Subject: Robot for next year's school robot contest

Hello,

Our junior high school club enters one robot a year in a regional contest and needs a design for the next one. It is a radio-controlled contest robot that collects table-tennis balls and wooden blocks. A pupil drives it by eye with a gamepad.

The field is flat, dry and indoors. Balls of 40 mm stand on upturned paper cups, 85 mm high and 72 mm across the rim, in rows of three at 78 mm pitch. We want to take all three balls at once, even if the robot stands 10 mm off to one side. Sometimes we take a cup with its ball, 20 g together. The blocks are 30 mm cubes. They are picked up from the floor in two separate lots of up to 0.2 kg each. Balls and the first lot go up to 400 mm, the second lot to 250 mm, and each lot must move independently. A full lift may take 12 seconds.

At the start the robot must stand within 500 mm wide, 800 mm long and 1,100 mm high. After that it may open out. One pupil carries it, so 10 kg at most. It should cross 3 m in 6 seconds and must not tip over when the driver jerks the stick with everything raised.

We own 14.4 V, 1.5 Ah tool batteries, 88 x 66 x 46 mm. One should last 0.4 hours and be changed within a minute, without tools. We need a stop button at least 800 mm above the floor. When it is struck, raised parts and gripped blocks must stay where they are.

A small prototype workshop will make the parts, one of each robot. There is no money for moulds or dies, and our pupils assemble it with hand tools and cannot weld. Materials and bought parts should stay near 100,000 yen.

Regards,
The robot club's teacher

**Design reasoning**

**What a match asks of the machine**

I measure x to the right, y to the rear from the frame's front face, and z from the floor. A ball's centre stands at 85 + 20 = 105 mm. The worst case for tipping is both lifts up and loaded. The worst case for the structure is a winch pulling on a jammed carriage.

| Question | Option | At the brief's limits | Result |
|---|---|---|---|
| Base | Two driven wheels and castors | Moving 20 mm sideways at a 5 degree heading takes 20/tan 5° = 230 mm of driving | Loses |
| | Four mecanum wheels | Sidesteps in front of the cups | Chosen |
| Lifting | One lift for everything | Cannot hold lots at 400 and 250 mm at once | Loses |
| | Lead screws, 8 mm lead | 470 mm in 12 s needs 294 rpm, and a long screw with bearings for each lift | Loses on price |
| | Rack, motor on the carriage | Adds a 0.18 kg motor to the raised mass | Loses |
| | Two string winches | 48 mm/s from a 20 mm drum at 45 rpm | Chosen |
| Block grip | Servo jaw | Lets go when the stop cuts power | Loses |
| | String wound by a worm gear | Stays shut without power | Chosen |

**A bolted frame that is also the lift guide**

The base is 300 x 520 mm of 20 mm slotted aluminium section. Four 820 mm posts stand on it: front left, front right, right middle and right rear. The slots of the first three guide the lifts, so no separate rails are bought. The rear left corner has no post, and the battery lifts straight out there. Screws and cast corners replace welding.

**Driving without falling over**

Each 60 mm wheel has a 1:44 brushed gearmotor. At 230 rpm it gives π x 0.06 x 230/60 = 0.72 m/s. I ramp speed at 0.15 g. With 7.4 kg of robot and 0.46 kg of load, that takes 11.6 N, or 0.09 N m a wheel. The motor is rated at 0.25 N m.

I estimate the raised centre of mass at x 44, y 165, z 423. The right wheels run at x 143, so the left ones lift at (143 − 44)/423 = 0.23 g. As a backstop, the driver board limits each motor to 0.55 A. At 0.81 A, which gives the rated 0.25 N m, the two wheels still on the floor would push with 2 x 0.25/0.03 = 16.7 N, or 0.22 g, and that margin is thin. At 0.55 A a wheel has 0.25 x 0.55/0.81 = 0.17 N m, and the two push with 2 x 0.17/0.03 = 11.3 N, or 0.15 g. Whether the robot still pulls away and sidesteps well on that has to be tested.

**Two lifts that hold without a brake**

The front carriage is an aluminium plate with acetal bars in the posts' slots. Each 6 mm bar runs in a 6.2 mm slot on two shoes, 184 mm over their ends. With its load the carriage weighs about 2.2 kg, which is 21.6 N x 10.3 mm = 0.22 N m at the drum. The 1:270 gearmotor is rated at 0.6 N m. I expect brush friction through that ratio to hold about 0.38 N m without power. The current limit caps the motor at 1.0 N m, so a jammed carriage sees 1.0/0.0103 = 97 N.

The side carriage is a plywood wall between the front right and middle posts. Its 1:227 gearmotor is rated at 0.2 N m and needs under 0.1. Limit switches on solid stops end both travels.

**Taking a ball off a cup**

A scoop would have to pass between ball and cup, where they touch. I pinch the ball instead. Three servo gates swing against a rubber mat below three chutes at the cups' 78 mm pitch. The rated 0.3 N m at 74 mm gives 4 N. The card skirt is the depth stop: cups standing against it have their balls 1 mm in front of the mat. The pads are 70 mm wide, and every ball may stand 15 mm off to either side. For a whole cup the robot stands a little further back, so that the apron clears the cup, and the carriage goes right down. The chute mouths are then at 90 mm, and the ball reaches up into its chute.

**Gripping blocks**

Each gripper is an open-bottomed plywood box with one hinged wall. A worm gearmotor winds a string on an 8 mm bobbin. At 0.1 N m it pulls 0.1/0.0043 = 23 N, before friction, 166 mm below the hinge. A rubber band opens the flap. The gap closes from 77 to about 20 mm, which suits the 30 mm blocks.

The side box hangs outside the base rail and reaches down past it. Its ends continue as ribs to stiffen the wall, and stop 45 mm above the floor so that blocks pass under them.

**Making one of each**

With one robot a year and no tooling money, every made piece comes from sheet, bar or a printer.

| Pieces | Material | Process |
|---|---|---|
| Posts, rails | Aluminium 6063-T6 | Sawn, ends tapped |
| Deck, shelf, chutes, boxes, side carriage | 4 mm plywood | Routed; rebates locate the glued joints |
| Battens, cleats, mast | Pine, beech | Sawn, drilled |
| Motor and winch brackets, carriage plate | Aluminium 5052-H32 | Laser-cut, brackets bent |
| Box hangers, guide straps | Stainless steel 304 | Laser-cut, hangers bent |
| Drums, bobbins, sleeves, couplings, anchors | Aluminium 6061-T6 | Turned |
| Pulleys; guide bars | Acetal | Turned; milled |
| Gate arms, jaws, servo posts, stop blocks | PETG | Printed without supports |
| Grip mat, jaw pads, gate strips, battery case | Rubber, foam, ABS, acrylic | Cut from sheet |
| Signs, skirt | Card | Laser-cut |
| Circuit boards | FR4 | Etched, soldered |

Bought parts include the wheels, gearmotors, servos, hinges, corner castings, switches, terminal strip and fasteners. The price aim rules out encoders and brakes, and the driver's eye and the gearing replace them.

**Power, stop and moving leads**

The battery feeds a 10 A fuse and a relay. The main switch and the stop button are both in the relay's coil circuit, so either one cuts everything. The button stands beside the top right rail at the rear. A converter gives the servos 5 V. Leads to the front carriage hang from the middle post in a free loop, in a sleeve tied at both ends.

**Assembly and service**

The base comes first, then deck, shelf and posts, wheel drives and lower stops. Both carriages are built on the bench and slide into the posts from above. The upper stops, top rails and winches close the frame. Strings, leads and card follow. Chutes and front box come off as one unit after four screws and four plugs. Each servo comes off by two bolts from the front.

**Check against the brief**

| Target | Verdict |
|---|---|
| Start size 500 x 800 x 1,100 mm | Met: about 439 x 719 x 982 mm with flaps plumb. The open side flap makes it about 690 mm wide |
| 10 kg | To be weighed: 7.4 kg budgeted |
| 3 m in 6 s | To be tested; about 4.7 s by calculation |
| Three balls, 10 mm off | To be tested; pads and mat leave room for 15 mm |
| Cup with its ball | To be tested |
| 400 and 250 mm, independently | Met: block undersides reach 470 and 280 mm |
| Full lift in 12 s | To be tested; 470/48 = 10 s |
| 0.2 kg a lot | Front box to be tested. Side box missed with blocks in one layer: 2 x 4 blocks are 216 cm³, or 0.15 kg in beech at 0.7 g/cm³. It must grow from 120 to at least 150 mm long, for 2 x 5 blocks, unless the teacher says the blocks lie stacked |
| No tipping | To be tested: 0.15 g ramp, wheels lift at 0.23 g |
| 0.4 h | To be tested; 21.6 Wh/40 W = 0.54 h |
| Battery change | To be timed: one plug, one strap and the slide-on adapter, no tools |
| Stop at 800 mm | Met: 929 mm |
| Parts and blocks stay put | Lifts to be tested; the worms lock the flaps |
| 100,000 yen | Not costed; the parts list has to be priced. Brushed motors, plywood and slotted section serve it |

Weak spots still open:
- The gates hold a ball only while powered, so the stop button drops it. I have to ask the teacher whether it may fall; if not, the gates need closing springs.
- With the pads centred on the balls, the apron's edge is level with the cups' tops. The driver should stop a few millimetres higher, until the apron, the mat and the left chute's outer side, which runs down beside them, are cut shorter by as much.
- The wheels' middles stand 29 mm beyond the gearboxes' bushes. The front right one carries most, about 36 N, and that gearmotor is a wearing part. The maker's permitted load there must be checked before ordering; if it is less, the wheel needs its own bearing.
- A hard grip bends the side box's wall by an estimated 0.7 mm towards the base rail, 3 mm away.

design.py (build123d, millimetres) builds the pieces and their assembly, and ends with product, the parts list, where each made piece names the folder of its shop programs. Its other words: bodies: what moves as one, the first standing still; joins: how the copies of a body hold; joints: a tree, each at 0 in the pose drawn; stops: copies that meet at the end of a range; couples: gears, screws, belts and cables; followers: pushed along until they touch; rolls: how it runs on the floor; springs: their two ends; cables: drawn only; order: each copy with the way it comes from, and how far; show: about six seconds of the product at work; along: threaded on before the wire is fixed; yearly: how many are made in a year; spec: the ratings, loads, sizes and flows of such a product; drives: what moves each axis; tools: tool points with their payload. Part 1 of 4:

FILE: design.py
"""A school contest robot: mecanum base, slotted tower, two string lifts, three ball chutes and two block grippers."""

from collections import defaultdict
from math import asin, cos, degrees, hypot, pi, radians, sin

from build123d import *


# ---- Frame: x across, y to the rear from the front face, z up from the floor
SECTION, SECTION_R, CORE_D, END_TAP = 20, 1, 4.2, 12  # 20-series section, slot 6, ends tapped M5
SLOT_HALF = [(3.1, 10), (3.1, 8.5), (6.5, 8.5), (6.5, 7.4), (3, 3.9)]
WIDTH, LENGTH, UNDERSIDE, POST_LENGTH = 300, 520, 68, 820
HALF = SECTION / 2
BASE_TOP = UNDERSIDE + SECTION
POST_TOP = BASE_TOP + POST_LENGTH
TOP = POST_TOP + SECTION
RAIL_X, INNER_X, OUTER_X = WIDTH / 2 - HALF, WIDTH / 2 - SECTION, WIDTH / 2
MID_POST_Y, TERMINAL_Y, SIGN_RAIL = 320, 110, 320
CUBE_SEAT, CUBE_BORE = 7.8, 10
CORNER_LEG, CORNER_WIDTH, CORNER_HOLE = 20, 17, 12  # cast inside brackets
KEY_WIDTH, KEY_LENGTH, CUBE_KEY, CORNER_KEY = 6, 3, 2, 1.2  # lugs that enter the slots and keep the posts from turning
CLEAR_3, CLEAR_4, CLEAR_5 = 3.4, 4.5, 5.5
PILOT_PLASTIC, PILOT_WOOD = 2.3, 2
PLY, REBATE, GLUE_PLAY, ROUTER_R, GROOVE_R = 4, 2, 0.1, 2, 1.6  # rebates in the plywood

# ---- Wheel drives
WHEEL_D, WHEEL_WIDTH, WHEEL_Y, WHEEL_INNER_X = 60, 31, 35, 127.5
ROLLERS, ROLLER_CIRCLE, ROLLER_LENGTH, ROLLER_END_D, ROLLER_PIN = 8, 47, 30, 8.4, 2.5
SOCKET_DEPTH, WHEEL_WEB = 13.5, 3.5  # hexagon socket of 12
COUPLING_AF, COUPLING_LENGTH, COUPLING_BORE_DEPTH, COUPLING_SCREW_AT = 12, 26, 15, 7
GEARBOX_D, SHAFT_OFFSET, BOLT_CIRCLE, MOTOR_D, MOTOR_LENGTH = 37, 7, 31, 33, 30  # 37 mm spur gearmotor
WHEEL_GEARBOX, WINCH_GEARBOX, BOSS_D, BOSS_LENGTH, SHAFT_D, SHAFT_LENGTH, FLAT = 24, 27, 12, 6, 6, 21, 0.5
FACE_HOLES = [(BOLT_CIRCLE / 2 * cos(radians(a)), SHAFT_OFFSET + BOLT_CIRCLE / 2 * sin(radians(a))) for a in range(0, 360, 60)]
BRACKET_T, BRACKET_R, BRACKET_WIDTH, BRACKET_REACH, BRACKET_FOOT_AT, BRACKET_PITCH = 3, 4, 40, 42, 32, 18
BRACKET_HEIGHT = UNDERSIDE - WHEEL_D / 2
MOTOR_FACE_X = RAIL_X - BRACKET_FOOT_AT

# ---- Winches
STRING_D, STRING_Y, NOTCH_AT, NOTCH_WIDTH = 0.6, 25, 16, 13
WINCH_X, WINCH_FACE_Y, WINCH_Z = -53, HALF + BRACKET_FOOT_AT, TOP + BRACKET_HEIGHT
THIN_FLANGE, THICK_FLANGE, DRUM_GAP, SIDE_DRUM_GAP, KNOT_HOLE = 1.5, 5, 0.5, 2.2, 2
FRONT_DRUM = dict(flange=32, barrel=20, wide=12, bore=6, screw_at=8)
SIDE_DRUM = dict(flange=28, barrel=16, wide=6, bore=4, screw_at=4.5)
BOBBIN = dict(flange=14, barrel=8, wide=12, bore=4, screw_at=16)
SMALL_MOTOR_D, SMALL_GEARBOX, SMALL_MOTOR_LENGTH, SMALL_BOSS_D, SMALL_BOSS, SMALL_SHAFT, SMALL_PITCH = 25, 25, 41, 7, 2.5, 12.5, 17  # 25 mm spur gearmotor
SIDE_WINCH_X, SIDE_WINCH_Y, SMALL_HEIGHT, SMALL_WIDTH, SMALL_REACH, SMALL_FOOT_AT = 103, 160, 32, 30, 47, (20, 38)
PULLEY_D, PULLEY_ROOT, PULLEY_WIDTH, PULLEY_GROOVE, PULLEY_BORE, PULLEY_LEAD_IN = 20, 16, 8, 4, 6, 0.3
PULLEY_X, SIDE_PULLEY_X, SIDE_PULLEY_Y, PULLEY_RISE, PULLEY_PLATE_WIDTH, PULLEY_PLATE_END = -4, 112.5, 117, 24, 18, 8
SLEEVE_D, JOURNAL_D, JOURNAL, SLEEVE_BORE = 9, 5.9, 8.4, 4.2
PULLEY_Z = TOP - HALF + PULLEY_RISE
ANCHOR_D, ANCHOR_LENGTH, ANCHOR_EYE_AT, ANCHOR_GROOVE, ANCHOR_TAP = 12, 22, 18, 2, 8

# ---- Front lift
LIFT_DOWN, LIFT_UP = 170, 300
PLATE_T, PLATE_WIDTH, PLATE_HEIGHT, PLATE_Z, PLATE_CORNER = 2, 256, 180, 410, 3
PLATE_WINDOW, PLATE_WINDOW_Z = (116, 46), 357
GUIDE_LENGTH, GUIDE_T, GUIDE_GAP, GUIDE_BACK, SHOE_LENGTH, SHOE_DEPTH, GUIDE_R, GUIDE_LEAD_IN = 184, 6, 1, 19, 32, 5.8, 3.5, 0.8
GUIDE_HOLES, GUIDE_HOLE_Y = (-52, -5, 80), 11
PLATE_BACK = HALF - GUIDE_T / 2
STRAP_T, STRAP_WIDTH, STRAP_BELOW, STRAP_ABOVE = 1.5, 14, 10, 15
BATTEN_WIDTH, BATTEN_DEPTH, BATTEN_LENGTH, BATTEN_X, BATTEN_Z, BATTEN_PITCH = 20, 16, 130, 78, 395, 90
FRONT_STRINGS_X = (WINCH_X + (FRONT_DRUM["barrel"] + STRING_D) / 2, PULLEY_X + (PULLEY_ROOT + STRING_D) / 2)
ANCHOR_Z, GROMMET_AT, GROMMET_HOLE = 491, (-18, 462), 14
HUB_AT, HUB_SIZE = (-36, 422), (64, 48)
HUB_SUPPLY, HUB_SIGNALS, HUB_SERVOS = (-12, -14), (-26, 2), [(x, 15) for x in (-11, 2, 15)]
STOP_LENGTH, STOP_ANVIL, STOP_HEIGHT, STOP_SCREW_AT = 36, 16, 7, 27
SWITCH_SIZE, SWITCH_AT, SWITCH_PITCH, PLUNGER_Y, SWITCH_TRAVEL, SWITCH_STROKE = (10, 20, 6.4), (-6.5, 18), 9.5, 14, 2.2, 3.2  # pressed at the stop, and in all
SWITCH_PILOT, SWITCH_TAGS, SWITCH_TAG_PITCH = 1.75, 14.5, 16
SWITCH_HOLES = [(SWITCH_AT[0] - 2.5, SWITCH_AT[1] + s * SWITCH_PITCH / 2) for s in (-1, 1)]

# ---- Chutes and gates
CHUTE_WIDTH, CHUTE_DEPTH, MOUTH, TALL, SHORT, APRON, BACK_LIP, CHEEK = 78, 74, 260, 262, 154, 53, 4, 30
CHUTE_BACK_Y = PLATE_BACK - PLATE_T - BATTEN_DEPTH
CHUTE_FRONT_Y = CHUTE_BACK_Y - CHUTE_DEPTH
CHUTES_X = 1.5 * CHUTE_WIDTH
SIDE_DEPTH = CHUTE_DEPTH - 2 * (PLY - REBATE)
SERVO_LENGTH, SERVO_WIDTH, SERVO_HEIGHT, SERVO_MIDDLE = 40.5, 20, 37, 10  # standard servo, holes 48 x 10
SERVO_FLANGE_AT, SERVO_FLANGE_T, SERVO_FLANGE_LENGTH, SERVO_PITCH, SERVO_CROSS_PITCH, SERVO_HOLE = 27, 2.5, 54, 48, 10, 4.2
SERVO_ENDS = (SERVO_MIDDLE - SERVO_PITCH / 2, SERVO_MIDDLE + SERVO_PITCH / 2)
HORN_FACE, HORN_T, HORN_HOLES, SPLINE_D = 47, 3, (15, 25), 6
SERVO_POST_WIDTH, SERVO_POST_LENGTH, SERVO_POST_SCREW = 7, 16, 11.5
GATE_Y, GATE_Z, GATE_SWING, GATE_SHUT = CHUTE_FRONT_Y - SERVO_WIDTH / 2, 301, 75, 3
ARM_T, ARM_WIDTH, ARM_PITCH, STRIP_HOLE, LEFT_ARM, RIGHT_ARM = 5, 12, 5, 3.2, 90, 70
FOOT_LENGTH, FOOT_HOLES, STRIP_T, STRIP_WIDTH, STRIP_PITCH, WHITE_STRIP, BLUE_STRIP = 32, (7, 17, 27), 3, 13, 10, 70, 80
FOOT_T = 8  # the foot stands across the print's layers and bears a stalled servo
MAT_T, MESH_PITCH, MESH_HOLE, MESH_COLUMNS, MESH_ROWS = 2, 7, 4.5, 31, 6
MAT_SIZE = (MESH_COLUMNS * MESH_PITCH + 3, MESH_ROWS * MESH_PITCH + 3)
BALL_D, BALL_Z, GRIP_Z = 40, 105, 227  # a table-tennis ball, its centre on a cup, and the one level of all three pads
PAD_HEIGHT, PAD_T, PAD_SQUEEZE, JAW_WIDTH = 20, 5, 1, 70
JAW_ROOT_Y = STRIP_T - ARM_WIDTH / 2
JAW_DEPTH = CHUTE_BACK_Y - PLY - MAT_T - BALL_D + PAD_SQUEEZE - PAD_T - GATE_Y - JAW_ROOT_Y  # a plumb gate pinches the ball
GATES = {  # chute centre, servo's bottom, way of its shaft, radius of the bar, angle as drawn, start of the strip and the jaw
    "left": dict(chute=-CHUTE_WIDTH, x=-81, hand=-1, radius=65, open=0, start=2),
    "middle": dict(chute=0, x=-8, hand=1, radius=70, open=28, start=12),
    "right": dict(chute=CHUTE_WIDTH, x=81, hand=1, radius=80, open=42, start=12),
}

# ---- Block grippers: the box on the front lift, and its like on the side lift
BOX_AT, BOX_DEPTH, BOX_WIDTH, BOX_HEIGHT, END_WIDTH = (163, -192, 180), 220, 85, 205, 56
HANGER_T, HANGER_R, HANGER_WIDTH, HANGER_LEG, HANGER_HOLES = 2, 2, 15, 58, (22, 50)
HANGER_SPAN = BOX_AT[0] - CHUTES_X
HANGERS = [(-59, 382), (-24, 325)]  # y and height of the web
CHUTE_SCREWS, HANGER_SCREWS = [[(y, z + way * h) for y, z in HANGERS for h in HANGER_HOLES] for way in (1, -1)]
CLEAT_WIDTH, CLEAT_HEIGHT, ROOF_SCREW_IN = 12, 16, 25
HINGE_LENGTH, HINGE_LEAF, HINGE_T, KNUCKLE_D, HINGE_PIN, HINGE_HOLE_AT, HINGE_PITCH, HINGE_IN, HINGE_CLEAR = 30, 13, 1, 4, 2, 8, 18, 50, 37
HINGE_X, HINGE_Z = BOX_WIDTH + KNUCKLE_D / 2, BOX_HEIGHT - REBATE - CLEAT_HEIGHT - 1
FLAP_HEIGHT, FLAP_OPEN = HINGE_Z - 2, 84
FLAP_IN, LEAST_GRIP, BLOCK = PLY + 1.5, 20, 30  # the flap swings in between the ends, until this gap is left at its foot; the blocks' side
LEVER_Y, LEVER_WIDTH, LEVER_T, LEVER_SCREWS, EYE_Z, PEG_Z, PEG_OUT, PEG_D, PEG_LENGTH = 17, 10, 6, (35, 65), 20, 100, 6, 6, 7
TOP_STRIP, TOP_STRIP_WIDTH, TOP_STRIP_X, TOP_STRIP_Z, TOP_STRIP_SCREWS = 100, 10, 16.5, 197, (24, 49)
BAND_TOP, BAND_Y, BAND_T, BAND_WIDTH = (TOP_STRIP_X + TOP_STRIP - ARM_PITCH / 2, TOP_STRIP_Z), 8.5, 1, 6
BAND_FOOT = (BOX_WIDTH + PEG_OUT, PEG_Z)
BAND_LENGTH = hypot(BAND_TOP[0] - BAND_FOOT[0], BAND_TOP[1] - BAND_FOOT[1])
WORM_SIZE, WORM_OFF, WORM_Z, WORM_BELOW, WORM_EAR_Y, WORM_EAR_Z, WORM_SHAFT = (28, 36, 62), 9, 15, 12, 24, 20, 132
BEARER_WIDTH, BEARER_SCREW_Z, BEARER_BORE = 8, 10, 4.3
WORM_SPAN, BEARER_SPAN = 118, 19  # from the bobbin to the gearbox, and to the bearer
SIDE_WALL_X, SIDE_WALL_FOOT = RAIL_X - GUIDE_T / 2 - PLY, 105
SIDE_AT, SIDE_BOX_DEPTH, SIDE_DROP = (SIDE_WALL_X + PLY + BATTEN_DEPTH, 173, 115), 120, 105  # the side box hangs outside the base rail, and its wall and flap reach down past it
RIB_DROP, RIB_FOOT = 70, 12  # the side box's ends run down as ribs, so that a gripped block cannot bend its wall over the base rail
SIDE_BATTENS_Y, SIDE_BATTEN_Z = (188, 273), SIDE_AT[2] + BOX_HEIGHT - BATTEN_LENGTH / 2
SIDE_WINDOWS, SIDE_BOX_WINDOW = [(110, 257, 124, 62), (230, 240, 48, 116)], (58, 100, 56, 130)
SIDE_UP, BUFFER_D, BUFFER_T, SIDE_ANCHOR_Z, REST_Y, SIDE_STOP_Z, SIDE_SWITCH_Y = 280, 10, 3, 305, 25, 130, 240
SIDE_GUIDES = [(SECTION, 1, BASE_TOP + BUFFER_T + GUIDE_LENGTH / 2), (MID_POST_Y - HALF, -1, SIDE_STOP_Z + GUIDE_LENGTH / 2)]  # post's face, its way, height of the bar
SIDE_STRING = (SIDE_WALL_X - ANCHOR_EYE_AT, SIDE_PULLEY_Y - (PULLEY_ROOT + STRING_D) / 2)
STOP_BAR_LENGTH, STOP_BAR_WIDTH, STOP_BAR_T, STOP_BAR_PITCH = 200, 14, 5, 24
STOP_BAR_Z = SIDE_AT[2] + BOX_HEIGHT + SIDE_UP + STOP_BAR_WIDTH / 2
FRONT_SLEEVE = STRING_Y - JOURNAL / 2
SIDE_SLEEVE = INNER_X - BRACKET_T - SIDE_PULLEY_X - JOURNAL / 2

# ---- Decks and electrics
VOLTS = 14.4
DECK_HALF, DECK_END, DECK_TAIL, DECK_FRONT_SCREWS, DECK_REAR_SCREWS = 126, 405, 45, 95, 30
SHELF_Y, SHELF_SCREWS_Y, SHELF_TOP = 420, (440, 480), BASE_TOP + PLY
CASE_AT, CASE_SIZE, CASE_T, DIVIDER_AT, CASE_SCREWS = (-127, 429), (150, 72, 50), 2, 98, [(110, 56), (138, 56)]
FINGER_NOTCH, BELT_WIDTH, BELT_T = (46, 24), 20, 1.5
PACK_SIZE, PACK_SHOULDER, ADAPTER_SIZE, ADAPTER_X = (88, 66, 32), 14, (66, 56, 16), 8
PACK_LATCH, PACK_LATCH_X = (6, 20, 2.5), -18
PACK_AT = (CASE_AT[0] + (CASE_T + DIVIDER_AT) / 2, CASE_AT[1] + CASE_SIZE[1] / 2, SHELF_TOP + CASE_T)
INLET_AT, INLET_PITCH = (CASE_AT[0] + (CASE_SCREWS[0][0] + CASE_SCREWS[1][0]) / 2, CASE_AT[1] + CASE_SCREWS[0][1]), CASE_SCREWS[1][0] - CASE_SCREWS[0][0]
INLET_SIZE, INLET_EAR, INLET_DEPTH, XT60_POLES = (18, 10, 20), 2, 8, 7.2  # XT60
FUSE_AT, FUSE_SIZE = (-3, 446), (34, 16, 14)
PANEL_D, PANEL_FLAT, PANEL_TAGS, MAIN_SWITCH_AT, STOP_BUTTON_AT = 16, 7, 23, (68, 442), (92, 470)
STOP_PLATE_WIDTH, STOP_PLATE_PITCH = 36, 20
RELAY_AT, RELAY_SIZE, RELAY_TAB, RELAY_BLADE, RELAY_PITCH = (106, 462), (28, 25, 28), 21, 11, 16  # ISO 7588 mini relay
PLUG_PITCH, PLUG_T, PLUG_HEIGHT, SOCKET_HEIGHT, SOCKET_WALL = 2.5, 4.1, 10, 6, 0.8  # JST XH
POLES, POLE_PITCH, TERMINAL_X, TERMINAL_SCREW_X, TERMINAL_WIDTH, TERMINAL_HEIGHT, TERMINAL_PIN = 26, 7.62, 15, 105, 22, 12, 3
BOARD_T, BOARD_HOLE, BOARD_EDGE, BOARD_R, STANDOFF_AF, LOW_STANDOFF, HIGH_STANDOFF = 1.6, 3.2, 5, 3, 5.5, 14, 50
DRIVER_SIZE, DRIVERS_AT = (110, 60), [(-62, 190), (-62, 285)]
DRIVER_OUTPUTS, DRIVER_SUPPLY, DRIVER_SIGNALS = [(x, -23.5) for x in (-33, -11, 11, 33)], (-33, 23.5), (20, 24)
CONTROLLER_SIZE, CONTROLLER_AT = (80, 110), (64, 190)
CONTROLLER_PLUGS = dict(supply=(-20, -48.5), wheels=(-34, -17), winches=(-34, 17), receiver=(-22, 49), servos=(18, 49), top=(5, -49), bottom=(20, -49), side=(27, -41))
GUARD_AT, GUARD_SIZE, GUARD_T = (106, 125), (135, 94), 3
CONVERTER_AT, CONVERTER_SIZE, CONVERTER_EAR, CONVERTER_TERMINAL = (66, 345), (58, 44, 20), 35, (14, 8, 12)
RECEIVER_AT, RECEIVER_SIZE = (-65, 375), (42, 36, 12)
MAST_AT, MAST_D, MAST_HEIGHT, AERIAL_D, AERIAL_HEIGHT = (-15, 392), 9, 84, 7, 22
MAST_PILOT, AERIAL_SOCKET = (PILOT_WOOD, 12), (4, 14)
CLIPS_Z, CLIP_BASE, LOOM_D, LOOP_D, LEAD_D = (330, 450, 670), (12, 16, 3), 8, 6, 3  # each tie is drawn tight round its sleeve or lead
LOOP_CLIP_AT, BOX_CLIP_AT, SIDE_CLIP_AT, TOP_CLIP_AT = (24, PLATE_BACK, 400), (98, PLATE_BACK, 334), (SIDE_WALL_X, 128, 210), (55, SIDE_WINCH_Y + HALF, TOP - HALF)

# ---- Card
SIGN_T, FRONT_SIGN, SIDE_SIGN, SKIRT_T, SKIRT, SKIRT_X = 0.5, (304, 142), (345, 148), 2, (280, 78), 7


def board_holes(size):
    return [(sx * (size[0] / 2 - BOARD_EDGE), sy * (size[1] / 2 - BOARD_EDGE)) for sx in (-1, 1) for sy in (-1, 1)]


def spread(centre, points):
    return [(centre[0] + x, centre[1] + y) for x, y in points]


def box_corners(x0, x1, y0, y1):
    return [(x0, y0), (x1, y0), (x1, y1), (x0, y1)]


def sized(d, points):
    return [(x, y, d) for x, y in points]


LOW = (Align.CENTER, Align.CENTER, Align.MIN)
HIGH = (Align.CENTER, Align.CENTER, Align.MAX)


# ================================================================ Frame
def section_outline():
    """Corners of the slotted section, counter-clockwise; the four outer ones carry their radius."""
    side = [(HALF, HALF, SECTION_R), *SLOT_HALF, *[(-x, y) for x, y in reversed(SLOT_HALF)]]
    turns = [(1, 0), (0, 1), (-1, 0), (0, -1)]
    return [(c * x - s * y, s * x + c * y, *r) for c, s in turns for x, y, *r in side]


def slotted(length):
    with BuildPart() as part:
        with BuildSketch() as section:
            Polygon(*[p[:2] for p in section_outline()], align=None)
            fillet(section.vertices().sort_by_distance((0, 0, 0))[-4:], SECTION_R)
            Circle(CORE_D / 2, mode=Mode.SUBTRACT)
        extrude(amount=length)
        with Locations((0, 0, END_TAP / 2), (0, 0, length - END_TAP / 2)):
            Cylinder(5 / 2, END_TAP, mode=Mode.SUBTRACT)
    return part.part


def make_post():
    return slotted(POST_LENGTH)


def make_long_rail():
    return slotted(LENGTH - 2 * SECTION)


def make_cross_rail():
    return slotted(WIDTH - 2 * SECTION)


def make_sign_rail():
    return slotted(SIGN_RAIL)


def make_corner_cube():
    """Rails seat on its +x, +y and +z faces; each screw goes in through the opposite face. Two lugs on +z key the post."""
    with BuildPart() as part:
        Box(SECTION, SECTION, SECTION)
        chamfer(part.edges(), 0.6)
        for plane in (Plane.XY, Plane.YZ, Plane.ZX):
            with Locations(plane.offset(CUBE_SEAT)):
                Cylinder(CUBE_BORE / 2, SECTION, align=HIGH, mode=Mode.SUBTRACT)
                Cylinder(CLEAR_5 / 2, SECTION, mode=Mode.SUBTRACT)
        with Locations(*[(s * (HALF - 0.7 - KEY_LENGTH / 2), 0, HALF) for s in (-1, 1)]):
            Box(KEY_LENGTH, KEY_WIDTH, CUBE_KEY, align=LOW)
        chamfer(part.edges().group_by(Axis.Z)[-1], 0.5)
    return part.part


def make_corner_bracket():
    with BuildPart() as part:
        with BuildSketch(Plane.XZ):
            Polygon((0, 0), (CORNER_LEG, 0), (CORNER_LEG, BRACKET_T), (BRACKET_T, CORNER_LEG), (0, CORNER_LEG), align=None)
        extrude(amount=CORNER_WIDTH / 2, both=True)
        with Locations((BRACKET_T, 0, BRACKET_T)):
            Box(CORNER_LEG, CORNER_WIDTH - 4, CORNER_LEG, align=(Align.MIN, Align.CENTER, Align.MIN), mode=Mode.SUBTRACT)
        with Locations(Pos(CORNER_HOLE, 0, 0), Plane.YZ * Pos(0, CORNER_HOLE, 0)):
            Cylinder(CLEAR_5 / 2, 2 * BRACKET_T, mode=Mode.SUBTRACT)
        with Locations(Pos(1 + KEY_LENGTH / 2, 0, 0), Plane((0, 0, 1 + KEY_LENGTH / 2), x_dir=(0, 0, 1), z_dir=(1, 0, 0))):
            Box(KEY_LENGTH, KEY_WIDTH, CORNER_KEY, align=HIGH)
    return part.part


def make_slot_nut():
    """z = 0 is the rail's face, x runs along the slot; a sprung ball bears on the slot's floor and keeps the nut where it is put."""
    half = [(2.9, -0.6), (2.9, -1.5), (4.8, -1.5), (4.8, -3.8), (3.5, -5.1)]
    with BuildPart() as part:
        with BuildSketch(Plane.YZ.offset(-5)):
            Polygon(*[(-y, z) for y, z in half], *reversed(half), align=None)
        extrude(amount=12.5)
        Cylinder(5 / 2, 12, mode=Mode.SUBTRACT)
        with Locations((5, 0, SLOT_HALF[-1][1] - HALF + 1.5)):
            Sphere(1.5)
    return part.part


def make_end_cap():
    with BuildPart() as part:
        with BuildSketch():
            RectangleRounded(SECTION, SECTION, SECTION_R)
        extrude(amount=3)
        Cylinder(5.05 / 2, 6, align=HIGH)
    return part.part


# ================================================================ Flat pieces
def plate(outline, thickness, holes=(), corner=0, windows=()):
    """A flat piece on z = 0 with through holes (x, y, diameter) and windows (x, y, width, height)."""
    with BuildPart() as part:
        with BuildSketch() as face:
            Polygon(*outline, align=None)
            if corner:
                fillet(face.vertices(), corner)
            for x, y, d in holes:
                with Locations((x, y)):
                    Circle(d / 2, mode=Mode.SUBTRACT)
            for x, y, w, h in windows:
                with Locations((x, y)):
                    RectangleRounded(w, h, min(8, 0.4 * w), mode=Mode.SUBTRACT)
        extrude(amount=thickness)
    return part.part


def panel(outline, holes=(), grooves=(), inside=(), windows=()):
    """Routed plywood: inside corners keep a radius; grooves (x0, x1, y0, y1) lie in the upper face."""
    with BuildPart() as part:
        with BuildSketch() as face:
            Polygon(*outline, align=None)
            if inside:
                fillet([face.vertices().sort_by_distance((*outline[k], 0))[0] for k in inside], ROUTER_R)
            for x, y, d in holes:
                with Locations((x, y)):
                    Circle(d / 2, mode=Mode.SUBTRACT)
            for x, y, w, h in windows:
                with Locations((x, y)):
                    RectangleRounded(w, h, min(8, 0.4 * w), mode=Mode.SUBTRACT)
        extrude(amount=PLY)
        for x0, x1, y0, y1 in grooves:
            with BuildSketch(Plane.XY.offset(PLY)):
                with Locations(((x0 + x1) / 2, (y0 + y1) / 2)):
                    RectangleRounded(x1 - x0, y1 - y0, GROOVE_R)
            extrude(amount=-REBATE, mode=Mode.SUBTRACT)
    return part.part


def strip(length, width, thickness, pitch, first):
    """A perforated plastic strip along +x."""
    return plate(box_corners(0, length, -width / 2, width / 2), thickness, [(first + k * pitch, 0, STRIP_HOLE) for k in range(int((length - 2 * first) / pitch) + 1)], 1)


# ================================================================ Plugs
def plug_outline(poles, grow=0):
    """The poles lie along x; a rib on +y lets the plug in one way only."""
    w, t = poles * PLUG_PITCH / 2 + 0.4 + grow, PLUG_T / 2 + grow
    return [(-w, -t), (w, -t), (w, t), (0.8, t), (0.8, t + 0.4), (-0.8, t + 0.4), (-0.8, t), (-w, t)]


def socket(poles):
    with BuildPart() as part:
        with BuildSketch():
            Rectangle(poles * PLUG_PITCH + 0.8 + 2 * SOCKET_WALL, PLUG_T + 2 * SOCKET_WALL)
            Polygon(*plug_outline(poles), align=None, mode=Mode.SUBTRACT)
        extrude(amount=SOCKET_HEIGHT)
    return part.part


def plug(poles):
    with BuildPart() as part:
        with BuildSketch():
            Polygon(*plug_outline(poles, 0.02), align=None)
        extrude(amount=PLUG_HEIGHT)
        with Locations((0, 0, PLUG_HEIGHT)):
            Box(poles * PLUG_PITCH + 2.4, PLUG_T + 1, 1, align=HIGH)
    return part.part


def make_motor_plug():
    return plug(2)


def make_receiver_plug():
    return plug(6)


# ================================================================ Motors and their brackets
def angle_bracket(width, height, nose, reach, face_holes, foot_holes, notch=None):
    """The motor's face lies on z = 0, its shaft at the origin; the foot rises along +z with its seat at y = height."""
    inner = height - BRACKET_T
    with BuildPart() as part:
        with BuildSketch(Plane.YZ) as side:
            Polygon((nose, 0), (height, 0), (height, reach), (inner, reach), (inner, BRACKET_T), (nose, BRACKET_T), align=None)
            fillet(side.vertices().sort_by_distance((height, 0, 0))[0], BRACKET_R + BRACKET_T)
            fillet(side.vertices().sort_by_distance((inner, BRACKET_T, 0))[0], BRACKET_R)
        extrude(amount=width / 2, both=True)
        fillet(part.edges().filter_by(Axis.Y).group_by(Axis.Z)[-1], BRACKET_T)
        with Locations((0, nose)):
            Cylinder(width / 2, BRACKET_T, align=LOW)
        for x, y, d in face_holes:
            with Locations((x, y)):
                Cylinder(d / 2, BRACKET_T, align=LOW, mode=Mode.SUBTRACT)
        for x, z, d in foot_holes:
            with Locations(Plane((x, inner, z), z_dir=(0, 1, 0))):
                Cylinder(d / 2, BRACKET_T, align=LOW, mode=Mode.SUBTRACT)
        if notch:
            x, z, d = notch
            with BuildSketch(Plane.XZ.offset(-height)):
                SlotCenterPoint((x - width / 2, z), (x, z), d)
            extrude(amount=BRACKET_T, mode=Mode.SUBTRACT)
    return part.part


MOTOR_BRACKET = dict(width=BRACKET_WIDTH, height=BRACKET_HEIGHT, nose=SHAFT_OFFSET, reach=BRACKET_REACH,
                     face_holes=[(0, 0, BOSS_D + 0.3), *sized(CLEAR_3, FACE_HOLES[:4])],
                     foot_holes=[(s * BRACKET_PITCH / 2, BRACKET_FOOT_AT, CLEAR_5) for s in (-1, 1)])
WINCH_BRACKET = dict(MOTOR_BRACKET, notch=(WINCH_X - FRONT_STRINGS_X[0], NOTCH_AT, NOTCH_WIDTH))  # the notch lets the string down from any turn of the drum
SIDE_WINCH_BRACKET = dict(width=SMALL_WIDTH, height=SMALL_HEIGHT, nose=0, reach=SMALL_REACH,
                          face_holes=[(0, 0, SMALL_BOSS_D + 0.3), *[(s * SMALL_PITCH / 2, 0, CLEAR_3) for s in (-1, 1)]],
                          foot_holes=[(0, z, CLEAR_5) for z in SMALL_FOOT_AT])


def make_motor_bracket():
    return angle_bracket(**MOTOR_BRACKET)


def make_winch_bracket():
    return angle_bracket(**WINCH_BRACKET)


def make_side_winch_bracket():
    return angle_bracket(**SIDE_WINCH_BRACKET)


def tail(offset, length):
    """The socket beside a motor's end bearing."""
    return Plane((0, offset + 7.6, -length), x_dir=(1, 0, 0), z_dir=(0, 0, -1)).location


def gearmotor(d, offset, gearbox, motor_d, motor, boss_d, boss, shaft_d, holes):
    """Gearbox, can, end bearing and socket behind z = 0; the output bush stands at the origin."""
    with BuildPart() as part:
        with Locations((0, offset)):
            Cylinder(d / 2, gearbox, align=HIGH)
            Cylinder(motor_d / 2, gearbox + motor, align=HIGH)
        fillet(part.edges().group_by(Axis.Z)[0], 1.5)
        with Locations((0, offset, -gearbox - motor)):
            Cylinder(4.5, 2.5, align=HIGH)
        with Locations(tail(offset, gearbox + motor)):
            add(socket(2))
        Cylinder(boss_d / 2, boss, align=LOW)
        with Locations((0, 0, -10)):
            Cylinder(shaft_d / 2 + 0.02, 20, align=LOW, mode=Mode.SUBTRACT)
        with Locations(*holes):
            Cylinder(3 / 2, 6.5, align=HIGH, mode=Mode.SUBTRACT)
    return part.part


def d_shaft(d, start, end, flat_from):
    """An output shaft along z with its flat toward +x."""
    with BuildPart() as part:
        with Locations((0, 0, start)):
            Cylinder(d / 2 - 0.01, end - start, align=LOW)
        chamfer(part.edges().group_by(Axis.Z)[-1], 0.3)
        with Locations((d / 2 - FLAT, 0, flat_from)):
            Box(d, d, end, align=(Align.MIN, Align.CENTER, Align.MIN), mode=Mode.SUBTRACT)
    return part.part


def make_wheel_motor():
    return gearmotor(GEARBOX_D, SHAFT_OFFSET, WHEEL_GEARBOX, MOTOR_D, MOTOR_LENGTH, BOSS_D, BOSS_LENGTH, SHAFT_D, FACE_HOLES)


def make_winch_motor():
    return gearmotor(GEARBOX_D, SHAFT_OFFSET, WINCH_GEARBOX, MOTOR_D + 2, MOTOR_LENGTH, BOSS_D, BOSS_LENGTH, SHAFT_D, FACE_HOLES)


def make_motor_shaft():
    return d_shaft(SHAFT_D, -10, SHAFT_LENGTH, BOSS_LENGTH + 3)


SMALL_HOLES = [(s * SMALL_PITCH / 2, 0) for s in (-1, 1)]


def make_side_winch_motor():
    return gearmotor(SMALL_MOTOR_D, 0, SMALL_GEARBOX, SMALL_MOTOR_D - 0.6, SMALL_MOTOR_LENGTH, SMALL_BOSS_D, SMALL_BOSS, SIDE_DRUM["bore"], SMALL_HOLES)


def make_side_winch_shaft():
    return d_shaft(SIDE_DRUM["bore"], -10, SMALL_SHAFT, SMALL_BOSS + 1.5)


# ================================================================ Wheels
def roller_place(k, hand):
    """The middle of roller k on a wheel whose axle is z; the roller's own axis is z."""
    return Rot(0, 0, k * 360 / ROLLERS) * Pos(ROLLER_CIRCLE / 2, 0, WHEEL_WIDTH / 2) * Rot(-45 * hand, 0, 0)


def mecanum_hub(hand):
    """Core, two side plates with folded ears, and the roller pins."""
    sheet, end = 1.2, ROLLER_LENGTH / 2 + 0.3
    with BuildPart() as ears:
        for way in (1, -1):
            out = -way * hand
            with BuildSketch(Plane.XY.offset(way * end)):
                Polygon((-11.5, -out), (0, -3.4 * out), (0, 5.2 * out), (-11.5, 5.2 * out), align=None)
                Circle(3.4)
            extrude(amount=way * sheet, dir=(0, 0, 1))
        Cylinder(ROLLER_PIN / 2 + 0.7, 2 * (end + sheet + 0.8))
        Cylinder(ROLLER_PIN, 2 * end, mode=Mode.SUBTRACT)
        Cylinder(ROLLER_PIN / 2, 2 * end)
    with BuildPart() as part:
        Cylinder(11, WHEEL_WIDTH, align=LOW)
        with Locations((0, 0, 0), (0, 0, WHEEL_WIDTH - sheet)):
            Cylinder(21.5, sheet, align=LOW)
        with Locations(*[roller_place(k, hand) for k in range(ROLLERS)]):
            add(ears.part)
        with BuildSketch():
            RegularPolygon(COUPLING_AF / 2 + 0.05, 6, major_radius=False, rotation=30)
        extrude(amount=SOCKET_DEPTH, mode=Mode.SUBTRACT)
        with Locations((0, 0, WHEEL_WIDTH)):
            CounterBoreHole(CLEAR_4 / 2, 5.5, WHEEL_WIDTH - SOCKET_DEPTH - WHEEL_WEB)
            with PolarLocations(15, 4, 45):
                Hole(1.7, sheet)
    return part.part


def make_mecanum_hub_left():
    return mecanum_hub(-1)


def make_mecanum_hub_right():
    return mecanum_hub(1)


def make_mecanum_roller():
    half, bore = ROLLER_LENGTH / 2, ROLLER_PIN / 2 + 0.04
    with BuildPart() as part:
        with BuildSketch(Plane.XZ):
            with BuildLine():
                Polyline((ROLLER_END_D / 2, half), (bore, half), (bore, -half), (ROLLER_END_D / 2, -half))
                ThreePointArc((ROLLER_END_D / 2, -half), ((WHEEL_D - ROLLER_CIRCLE) / 2, 0), (ROLLER_END_D / 2, half))
            make_face()
        revolve(axis=Axis.Z)
    return part.part


def make_wheel_coupling():
    """Hexagon bar: a reamed bore for the motor's shaft from z = 0, M4 from the far end, M3 across."""
    with BuildPart() as part:
        with BuildSketch():
            RegularPolygon(COUPLING_AF / 2, 6, major_radius=False, rotation=30)
        extrude(amount=COUPLING_LENGTH)
        with BuildSketch(Plane.XZ):
            r = COUPLING_AF / 2
            Polygon((0, 0), (r, 0), (r + 1, 1), (r + 1, COUPLING_LENGTH - 1), (r, COUPLING_LENGTH), (0, COUPLING_LENGTH), align=None)
        revolve(axis=Axis.Z, mode=Mode.INTERSECT)
        with BuildSketch(Plane.XZ):
            r, cone = SHAFT_D / 2, COUPLING_BORE_DEPTH + 0.6
            Polygon((0, 0), (r + 0.4, 0), (r, 0.4), (r, COUPLING_BORE_DEPTH), (r - 0.1, COUPLING_BORE_DEPTH), (r - 0.1, cone), (2, cone + 0.5), (2, COUPLING_LENGTH), (0, COUPLING_LENGTH), align=None)
        revolve(axis=Axis.Z, mode=Mode.SUBTRACT)
        with Locations(Plane.YZ * Pos(0, COUPLING_SCREW_AT)):
            Cylinder(3 / 2, COUPLING_AF, align=LOW, mode=Mode.SUBTRACT)
    return part.part


# ================================================================ Drums and pulleys
EDGE = 0.4


def knot_radius(flange, barrel):
    return (flange + barrel) / 4


def knot_hole(flange, barrel):
    return min(KNOT_HOLE, (flange - barrel) / 5)


def drum(flange, barrel, wide, bore, screw_at):
    """A flanged drum along z with a set screw from +x; the string's knot lies outside the thick flange, away from the motor."""
    r, b, h, length = flange / 2, barrel / 2, bore / 2, THIN_FLANGE + wide + THICK_FLANGE
    with BuildPart() as part:
        with BuildSketch(Plane.XZ):
            Polygon((h, 0), (r, 0), (r, THIN_FLANGE), (b, THIN_FLANGE), (b, THIN_FLANGE + wide), (r, THIN_FLANGE + wide),
                    (r, length - EDGE), (r - EDGE, length), (h + EDGE, length), (h, length - EDGE), align=None)
        revolve(axis=Axis.Z)
        with Locations(Plane.YZ * Pos(0, screw_at)):
            Cylinder(3 / 2, flange, align=LOW, mode=Mode.SUBTRACT)
        with Locations((-knot_radius(flange, barrel), 0, length)):
            Cylinder(knot_hole(flange, barrel) / 2, THICK_FLANGE, align=HIGH, mode=Mode.SUBTRACT)
    return part.part


def make_front_drum():
    return drum(**FRONT_DRUM)


def make_side_drum():
    return drum(**SIDE_DRUM)


def make_bobbin():
    return drum(**BOBBIN)


def make_pulley():
    with BuildPart() as part:
        with BuildSketch(Plane.XZ):
            with Locations((PULLEY_BORE / 2, 0)):
                Rectangle((PULLEY_D - PULLEY_BORE) / 2, PULLEY_WIDTH, align=(Align.MIN, Align.CENTER))
            with Locations((PULLEY_ROOT / 2 + PULLEY_GROOVE / 2, 0)):
                Circle(PULLEY_GROOVE / 2, mode=Mode.SUBTRACT)
        revolve(axis=Axis.Z)
        chamfer(part.edges().group_by(Axis.Z)[-1].sort_by(SortBy.RADIUS)[0], PULLEY_LEAD_IN)
    return part.part


def sleeve(shoulder):
    """Stands the pulley off its plate; the bolt clamps the sleeve and leaves the pulley free."""
    end, r, j = shoulder + JOURNAL, SLEEVE_D / 2, JOURNAL_D / 2
    with BuildPart() as part:
        with BuildSketch(Plane.XZ):
            Polygon((SLEEVE_BORE / 2, 0), (r, 0), (r, shoulder), (j, shoulder), (j, end - 0.3), (j - 0.3, end), (SLEEVE_BORE / 2, end), align=None)
        revolve(axis=Axis.Z)
    return part.part


def make_front_sleeve():
    return sleeve(FRONT_SLEEVE)


def make_side_sleeve():
    return sleeve(SIDE_SLEEVE)


def make_pulley_plate():
    w = PULLEY_PLATE_WIDTH / 2
    return plate(box_corners(-w, w, -PULLEY_PLATE_END, PULLEY_RISE + PULLEY_PLATE_END), BRACKET_T, [(0, 0, CLEAR_5), (0, PULLEY_RISE, CLEAR_4)], 2)


def make_string_anchor():
    """Screwed to the carriage at z = 0; the string is tied round its neck."""
    with BuildPart() as part:
        Cylinder(ANCHOR_D / 2, ANCHOR_LENGTH, align=LOW)
        chamfer(part.edges().group_by(Axis.Z)[0], EDGE)
        with BuildSketch(Plane.XZ):
            Polygon((0, 0), (1.5, 0), (1.5, ANCHOR_TAP), (1.25, ANCHOR_TAP), (1.25, ANCHOR_TAP + 2), (0, ANCHOR_TAP + 2.75), align=None)
        revolve(axis=Axis.Z, mode=Mode.SUBTRACT)
        with Locations((0, 0, ANCHOR_EYE_AT)):
            Torus(ANCHOR_D / 2, ANCHOR_GROOVE / 2, mode=Mode.SUBTRACT)
    return part.part


# ================================================================ Lift guides and stops
GUIDE_SCREWS = [(s * (INNER_X - GUIDE_HOLE_Y), PLATE_Z + z) for s in (-1, 1) for z in GUIDE_HOLES]
BATTEN_SCREWS = [(sx * BATTEN_X, BATTEN_Z + sz * BATTEN_PITCH / 2) for sx in (-1, 1) for sz in (-1, 1)]
ANCHOR_SCREWS = [(x, ANCHOR_Z) for x in FRONT_STRINGS_X]
HUB_SCREWS = spread(HUB_AT, board_holes(HUB_SIZE))


def make_carriage_plate():
    holes = [*sized(CLEAR_3, GUIDE_SCREWS + BATTEN_SCREWS + ANCHOR_SCREWS + HUB_SCREWS), (*GROMMET_AT, GROMMET_HOLE)]
    outline = box_corners(-PLATE_WIDTH / 2, PLATE_WIDTH / 2, -PLATE_HEIGHT / 2, PLATE_HEIGHT / 2)
    return plate(outline, PLATE_T, [(x, z - PLATE_Z, d) for x, z, d in holes], PLATE_CORNER, [(0, PLATE_WINDOW_Z - PLATE_Z, *PLATE_WINDOW)])


def guide_outline():
    """Along x; y = 0 is the post's face, and the two shoes reach to the slot's floor."""
    end, shoe = GUIDE_LENGTH / 2, GUIDE_LENGTH / 2 - SHOE_LENGTH
    with BuildSketch() as face:
        Polygon((-end, -SHOE_DEPTH), (-shoe, -SHOE_DEPTH), (-shoe, GUIDE_GAP), (shoe, GUIDE_GAP), (shoe, -SHOE_DEPTH), (end, -SHOE_DEPTH),
                (end, GUIDE_BACK), (-end, GUIDE_BACK), align=None)
        fillet(face.vertices().group_by(Axis.Y)[1], GUIDE_R)
        fillet(face.vertices().group_by(Axis.Y)[0] + face.vertices().group_by(Axis.Y)[-1], 1.5)
    return face.sketch


def make_guide_bar():
    """The chamfer on both faces leads the shoes into the slot."""
    with BuildPart() as part:
        extrude(guide_outline(), amount=GUIDE_T / 2, both=True)
        chamfer(part.edges().group_by(Axis.Z)[0] + part.edges().group_by(Axis.Z)[-1], GUIDE_LEAD_IN)
        with Locations(*[(x, GUIDE_HOLE_Y) for x in GUIDE_HOLES]):
            Hole(CLEAR_3 / 2 + 0.1)
    return part.part


def make_guide_strap():
    """The washer plate under a guide bar's two lower screws."""
    pitch = GUIDE_HOLES[1] - GUIDE_HOLES[0]
    with BuildPart() as part:
        with BuildSketch() as face:
            with Locations((0, -STRAP_BELOW)):
                Rectangle(STRAP_WIDTH, STRAP_BELOW + pitch + STRAP_ABOVE, align=(Align.CENTER, Align.MIN))
            fillet(face.vertices().group_by(Axis.Y)[0], STRAP_WIDTH / 2 - 0.5)
            fillet(face.vertices().group_by(Axis.Y)[-1], 1)
            with Locations((0, 0), (0, pitch / 4), (0, pitch)):
                Circle(CLEAR_3 / 2, mode=Mode.SUBTRACT)
        extrude(amount=STRAP_T)
    return part.part


def make_batten():
    with BuildPart() as part:
        Box(BATTEN_LENGTH, BATTEN_WIDTH, BATTEN_DEPTH, align=LOW)
        with GridLocations(BATTEN_PITCH, 1, 2, 1):
            Hole(PILOT_WOOD / 2)
    return part.part


def make_stop_block():
    """x = 0 is the face that stops the guide bar, y = 0 the post's face; the fin carries the limit switch."""
    side = SWITCH_SIZE[2] / 2
    corner = (Align.MAX, Align.MIN, Align.CENTER)
    with BuildPart() as part:
        Box(STOP_LENGTH, BRACKET_T, SECTION, align=corner)
        Box(STOP_ANVIL, STOP_HEIGHT, SECTION, align=corner)
        with Locations((SWITCH_AT[0] + SWITCH_SIZE[0] / 2, 0, (side + HALF) / 2)):
            Box(STOP_ANVIL - 1.5, SWITCH_AT[1] + SWITCH_SIZE[1] / 2, HALF - side, align=corner)
        with Locations(Plane.ZX * Pos(0, -STOP_SCREW_AT)):
            Cylinder(CLEAR_5 / 2, 2 * BRACKET_T, mode=Mode.SUBTRACT)
        with Locations(*SWITCH_HOLES):
            Cylinder(SWITCH_PILOT / 2, SECTION, mode=Mode.SUBTRACT)
    return part.part


def make_limit_switch():
    with BuildPart() as part:
        with Locations(SWITCH_AT):
            Box(*SWITCH_SIZE)
        with Locations((SWITCH_AT[0] - SWITCH_SIZE[0] / 2 - 1.5, SWITCH_AT[1])):
            with GridLocations(1, SWITCH_TAG_PITCH / 2, 1, 3):
                Box(3, 0.6, 2.5)
        with Locations(*SWITCH_HOLES):
            Hole(1.2)
        with Locations((-3.5, PLUNGER_Y)):
            Box(6, 2.1, 3.1, mode=Mode.SUBTRACT)
    return part.part


def make_switch_plunger():
    with BuildPart() as part:
        with Locations((SWITCH_TRAVEL, PLUNGER_Y)):
            Box(5.4, 2, 3, align=(Align.MAX, Align.CENTER, Align.CENTER))
    return part.part


STOP_BAR_PILOTS = [(SIDE_SWITCH_Y + y - MID_POST_Y, -x - STOP_BAR_WIDTH / 2) for x, y in SWITCH_HOLES]


def stop_bar(pilots):
    tip, w, pad = HALF - STOP_BAR_LENGTH, STOP_BAR_WIDTH / 2, STOP_BAR_PITCH / 2 + 9
    outline = [(tip, -w), (-HALF, -w), (-HALF, -pad), (HALF, -pad), (HALF, pad), (-HALF, pad), (-HALF, w), (tip, w)]
    return plate(outline, STOP_BAR_T, [(0, s * STOP_BAR_PITCH / 2, CLEAR_5) for s in (-1, 1)] + sized(SWITCH_PILOT, pilots), 3)


def make_stop_bar():
    """Reaches forward from the middle post, stops the side box's roof, and carries its upper limit switch."""
    return stop_bar(STOP_BAR_PILOTS)


def make_buffer():
    with BuildPart() as part:
        with Locations((0, 0, -BUFFER_T)):
            Cone(4.2, BUFFER_D / 2, BUFFER_T, align=LOW)
    return part.part


# ================================================================ Chutes
OUT = 4  # a groove that is open at an edge runs this far past it
WALL_SEAT = PLY + GLUE_PLAY


def chute_back_grooves():
    outer = [(CHUTES_X - WALL_SEAT, CHUTES_X + GLUE_PLAY), (CHUTE_WIDTH / 2 - WALL_SEAT, CHUTE_WIDTH / 2 + WALL_SEAT)]
    return [(*span, -APRON - OUT if span[0] < -CHUTES_X else -ROUTER_R, TALL + OUT) for a, b in outer for span in ((a, b), (-b, -a))]


def make_chute_back():
    """y = 0 at the mouths; the gates press the work against the apron below them."""
    w, m = CHUTES_X + BACK_LIP + GLUE_PLAY, CHUTE_WIDTH / 2
    outline = [(-w, -APRON), (w, -APRON), (w, TALL), (m, TALL), (m, SHORT), (-m, SHORT), (-m, TALL), (-w, TALL)]
    return panel(outline, [], chute_back_grooves(), inside=(4, 5))


def chute_front_grooves(height):
    w = CHUTE_WIDTH / 2
    return [(w - WALL_SEAT, w + 1, -OUT, height + OUT), (-w - 1, WALL_SEAT - w, -OUT, height + OUT)]


def chute_front(gate, height):
    """Seen from inside the chute, with the holes of the two servo posts."""
    g = GATES[gate]
    x = g["chute"] - g["x"] - g["hand"] * (SERVO_FLANGE_AT - SERVO_POST_SCREW)
    holes = [(x, GATE_Z - end - MOUTH, CLEAR_3) for end in SERVO_ENDS]
    return panel(box_corners(-CHUTE_WIDTH / 2, CHUTE_WIDTH / 2, 0, height), holes, chute_front_grooves(height))


def make_left_front():
    return chute_front("left", TALL)


def make_middle_front():
    return chute_front("middle", SHORT)


def make_right_front():
    return chute_front("right", TALL)


def make_tall_side():
    return panel(box_corners(0, SIDE_DEPTH, 0, TALL))


def make_cheek_side():
    """The left chute's outer wall, which runs down beside the apron."""
    step = SIDE_DEPTH - CHEEK
    return panel([(0, 0), (step, 0), (step, -APRON), (SIDE_DEPTH, -APRON), (SIDE_DEPTH, TALL), (0, TALL)], inside=(1,))


def make_grip_mat():
    with BuildPart() as part:
        with BuildSketch():
            Rectangle(*MAT_SIZE)
            with GridLocations(MESH_PITCH, MESH_PITCH, MESH_COLUMNS, MESH_ROWS):
                Rectangle(MESH_HOLE, MESH_HOLE, mode=Mode.SUBTRACT)
        extrude(amount=MAT_T)
    return part.part


def make_short_side():
    return panel(box_corners(0, SIDE_DEPTH, 0, SHORT))


def make_hanger_side():
    return panel(box_corners(0, SIDE_DEPTH, 0, TALL), [(y - CHUTE_FRONT_Y - PLY + REBATE, z - MOUTH, CLEAR_3) for y, z in CHUTE_SCREWS])


# ================================================================ Gates
SERVO_HOLES = [(x, s * SERVO_CROSS_PITCH / 2) for x in SERVO_ENDS for s in (-1, 1)]

def make_servo():
    """The output is the z axis; the case stands on z = 0 and runs toward +x."""
    with BuildPart() as part:
        with BuildSketch():
            with Locations((SERVO_MIDDLE, 0)):
                RectangleRounded(SERVO_LENGTH, SERVO_WIDTH, 1.5)
        extrude(amount=SERVO_HEIGHT)
        chamfer(part.edges().group_by(Axis.Z)[-1] + part.edges().group_by(Axis.Z)[0], 0.8)
        with BuildSketch(Plane.XY.offset(SERVO_FLANGE_AT)):
            with Locations((SERVO_MIDDLE, 0)):
                RectangleRounded(SERVO_FLANGE_LENGTH, SERVO_WIDTH - 1, 1.5)
            with Locations(*SERVO_HOLES):
                Circle(SERVO_HOLE / 2, mode=Mode.SUBTRACT)
        extrude(amount=SERVO_FLANGE_T)
        with BuildSketch(Plane.XY.offset(SERVO_HEIGHT)):
            Circle(8.5)
            with Locations((11, 0)):
                Circle(5.5)
        extrude(amount=2.5)
        with Locations((SERVO_MIDDLE - SERVO_LENGTH / 2, 0, 4)):
            Box(5, 6.5, 3.5)
        with Locations((SERVO_MIDDLE, 0)):
            with GridLocations(SERVO_LENGTH - 7, SERVO_WIDTH - 7, 2, 2):
                Cylinder(1.9, 1, align=LOW, mode=Mode.SUBTRACT)
        with Locations((0, 0, SERVO_HEIGHT - 5)):
            Cylinder(SPLINE_D / 2 + 0.03, 10, align=LOW, mode=Mode.SUBTRACT)
    return part.part


def make_servo_horn():
    """The splined output with its metal horn, which points to +x."""
    with BuildPart() as part:
        with Locations((0, 0, SERVO_HEIGHT - 5)):
            Cylinder(SPLINE_D / 2, 10, align=LOW)
        with Locations((0, 0, HORN_FACE)):
            Cylinder(6, 2 * HORN_T + 0.5, align=HIGH)
        with BuildSketch(Plane.XY.offset(HORN_FACE)):
            SlotCenterPoint((HORN_HOLES[1] / 2, 0), (HORN_HOLES[1], 0), 8)
            with Locations(*[(x, 0) for x in HORN_HOLES]):
                Circle(3 / 2, mode=Mode.SUBTRACT)
        extrude(amount=-HORN_T)
        with Locations((0, 0, HORN_FACE)):
            Hole(2.8, 1)
    return part.part


def make_servo_post():
    """The servo's flange lies on z = 0; one bolt from the front holds the post to the wall, so that the servo comes off with its posts."""
    with BuildPart() as part:
        Box(SERVO_POST_WIDTH, SERVO_WIDTH, SERVO_POST_LENGTH, align=HIGH)
        with GridLocations(1, SERVO_CROSS_PITCH, 1, 2):
            Hole(PILOT_PLASTIC / 2, 8)
        with Locations(Plane.ZX * Pos(-SERVO_POST_SCREW, 0)):
            Cylinder(CLEAR_3 / 2, SERVO_WIDTH, mode=Mode.SUBTRACT)
    return part.part


def gate_arm(length, hand):
    """The bar's middle is at z = 0, the horn lies on x = 0, and the foot turns inward at the front."""
    front = -ARM_WIDTH / 2 - FOOT_T
    with BuildPart() as part:
        with BuildSketch(Plane.YZ):
            with Locations((0, length / 2)):
                SlotCenterToCenter(length, ARM_WIDTH, rotation=90)
            with Locations((front, 0)):
                Rectangle(-front, STRIP_WIDTH, align=(Align.MIN, Align.CENTER))
            with Locations(*[(0, z) for z in range(2 * ARM_PITCH, length + 1, ARM_PITCH)]):
                Circle(STRIP_HOLE / 2, mode=Mode.SUBTRACT)
        extrude(amount=ARM_T)
        with BuildSketch(Plane.XZ.offset(-front)):
            Rectangle(FOOT_LENGTH, STRIP_WIDTH, align=(Align.MAX, Align.CENTER))
            with Locations(*[(-x, 0) for x in FOOT_HOLES]):
                Circle(STRIP_HOLE / 2, mode=Mode.SUBTRACT)
        extrude(amount=-FOOT_T)
        if hand < 0:
            mirror(about=Plane.YZ, mode=Mode.REPLACE)
    return part.part


def make_left_gate_arm():
    return gate_arm(LEFT_ARM, -1)


def make_right_gate_arm():
    return gate_arm(RIGHT_ARM, 1)


def make_white_strip():
    return strip(WHITE_STRIP, STRIP_WIDTH, STRIP_T, STRIP_PITCH, STRIP_PITCH / 2)


def make_blue_strip():
    return strip(BLUE_STRIP, STRIP_WIDTH, STRIP_T, ARM_PITCH, STRIP_PITCH / 2)


def pad_rise(gate):
    """From a gate's bar to the common level of the pads."""
    return GRIP_Z - GATE_Z + GATES[gate]["radius"]


def jaw(gate):
    """y = 0 lies on the strip; the far face carries the pad."""
    root, rise = STRIP_WIDTH / 2, pad_rise(gate)
    with BuildPart() as part:
        with BuildSketch(Plane.YZ):
            Polygon((0, -root), (JAW_DEPTH, rise - PAD_HEIGHT / 2), (JAW_DEPTH, rise + PAD_HEIGHT / 2), (0, root), align=None)
        extrude(amount=JAW_WIDTH / 2, both=True)
        fillet(part.edges().filter_by(lambda edge: edge.bounding_box().size.Y > JAW_DEPTH / 2), 2)
        with Locations(*[Plane.XZ * Pos(GATES[gate]["hand"] * (GATES[gate]["start"] + JAW_WIDTH / 2 - x), 0) for x in FOOT_HOLES[1:]]):
            Hole(PILOT_PLASTIC / 2, 12)
    return part.part


def make_left_jaw():
    return jaw("left")


def make_middle_jaw():
    return jaw("middle")


def make_right_jaw():
    return jaw("right")


def make_jaw_pad():
    return plate(box_corners(-JAW_WIDTH / 2, JAW_WIDTH / 2, -PAD_HEIGHT / 2, PAD_HEIGHT / 2), PAD_T, corner=2)


# ================================================================ Block grippers
def make_box_hanger():
    """A Z of strip: one leg rises on the chute's side at -x, the other hangs on the box's wall."""
    w, t, end = HANGER_SPAN / 2, HANGER_T / 2, HANGER_LEG - HANGER_WIDTH / 2
    half = [(HANGER_T - w, t), (HANGER_T - w, end), (-w, end), (-w, -t)]
    with BuildPart() as part:
        with BuildSketch(Plane.XZ) as side:
            Polygon(*half, *[(-x, -z) for x, z in half], align=None)
            for s in (-1, 1):
                fillet(side.vertices().sort_by_distance((s * w, s * t, 0))[0], HANGER_R + HANGER_T)
                fillet(side.vertices().sort_by_distance((s * (w - HANGER_T), -s * t, 0))[0], HANGER_R)
        extrude(amount=HANGER_WIDTH / 2, both=True)
        for s in (-1, 1):
            leg = Plane.YZ.offset(s * (w - t))
            with Locations(leg * Pos(0, -s * end)):
                Cylinder(HANGER_WIDTH / 2, HANGER_T)
            with Locations(*[leg * Pos(0, -s * z) for z in HANGER_HOLES]):
                Cylinder(CLEAR_3 / 2, HANGER_T, mode=Mode.SUBTRACT)
    return part.part


WALL_HEIGHT = BOX_HEIGHT - PLY + REBATE


def box_wall_grooves(depth, foot=-OUT):
    return [(-ROUTER_R, WALL_SEAT, foot, WALL_HEIGHT + OUT), (depth - WALL_SEAT, depth + ROUTER_R, foot, WALL_HEIGHT + OUT)]


def winder_holes(way):
    """The worm gearbox's ears, the shaft bearer's screw and the string's way; the gearbox lies that way from the bobbin."""
    ears = [(LEVER_Y + way * WORM_SPAN + s * WORM_EAR_Y, WORM_Z + WORM_EAR_Z) for s in (-1, 1)]
    return [*ears, (LEVER_Y + way * BEARER_SPAN, WORM_Z + BEARER_SCREW_Z), (LEVER_Y, EYE_Z)]


def make_box_wall():
    hangers = [(y - BOX_AT[1], z - BOX_AT[2]) for y, z in HANGER_SCREWS]
    return panel(box_corners(0, BOX_DEPTH, 0, WALL_HEIGHT), sized(CLEAR_3, winder_holes(1) + hangers), box_wall_grooves(BOX_DEPTH))


SIDE_GUIDE_SCREWS = [(face + way * GUIDE_HOLE_Y, middle + z) for face, way, middle in SIDE_GUIDES for z in GUIDE_HOLES]
SIDE_BATTEN_SCREWS = [(y, SIDE_BATTEN_Z + s * BATTEN_PITCH / 2) for y in SIDE_BATTENS_Y for s in (-1, 1)]


def make_side_wall():
    """The side lift's carriage, in the robot's y and z: it spans between the front right and the middle post, and is notched for the lower stop."""
    front, rear = [face + 2 * way for face, way, _ in SIDE_GUIDES]
    top, notch_y, notch_z = SIDE_AT[2] + WALL_HEIGHT, rear - SWITCH_AT[1] - SWITCH_SIZE[1] / 2 - 2, SIDE_STOP_Z + 2
    outline = [(front, SIDE_WALL_FOOT), (notch_y, SIDE_WALL_FOOT), (notch_y, notch_z), (rear, notch_z), (rear, top), (front, top)]
    holes = [*spread(SIDE_AT[1:], winder_holes(-1)), *SIDE_GUIDE_SCREWS, *SIDE_BATTEN_SCREWS, (SIDE_STRING[1], SIDE_ANCHOR_Z)]
    return panel(outline, sized(CLEAR_3, holes), inside=(2,), windows=SIDE_WINDOWS)


def make_side_box_wall():
    outline = box_corners(0, SIDE_BOX_DEPTH, -SIDE_DROP, WALL_HEIGHT)
    return panel(outline, [(LEVER_Y, EYE_Z, CLEAR_3)], box_wall_grooves(SIDE_BOX_DEPTH, -RIB_DROP - ROUTER_R), windows=[SIDE_BOX_WINDOW])


def roof_grooves(depth):
    """Rebates all round, for the wall, the two ends and the cleat."""
    along = [(-OUT, depth + OUT, -1, WALL_SEAT), (-OUT, depth + OUT, BOX_WIDTH - CLEAT_WIDTH - GLUE_PLAY, BOX_WIDTH + 1)]
    return along + [(-1, WALL_SEAT, -OUT, BOX_WIDTH + OUT), (depth - WALL_SEAT, depth + 1, -OUT, BOX_WIDTH + OUT)]


def roof(depth):
    return panel(box_corners(0, depth, 0, BOX_WIDTH), [(depth - ROOF_SCREW_IN, BOX_WIDTH - CLEAT_WIDTH / 2, STRIP_HOLE)], roof_grooves(depth))


def make_box_roof():
    return roof(BOX_DEPTH)


def make_side_roof():
    return roof(SIDE_BOX_DEPTH)


END_HOLES = [(x - PLY + REBATE, TOP_STRIP_Z, CLEAR_3) for x in TOP_STRIP_SCREWS]


def make_box_end():
    return panel(box_corners(0, END_WIDTH, 0, WALL_HEIGHT), END_HOLES)


def make_side_end():
    """Tapers to a rib below the box; a block on the floor passes under it."""
    return panel([(0, -RIB_DROP), (RIB_FOOT, -RIB_DROP), (END_WIDTH, 0), (END_WIDTH, WALL_HEIGHT), (0, WALL_HEIGHT)], END_HOLES)


def hinge_places(depth):
    """The front hinge stays clear of the rubber band's screw."""
    inset = min(HINGE_IN, depth / 4)
    return (max(inset, HINGE_CLEAR), depth - inset)
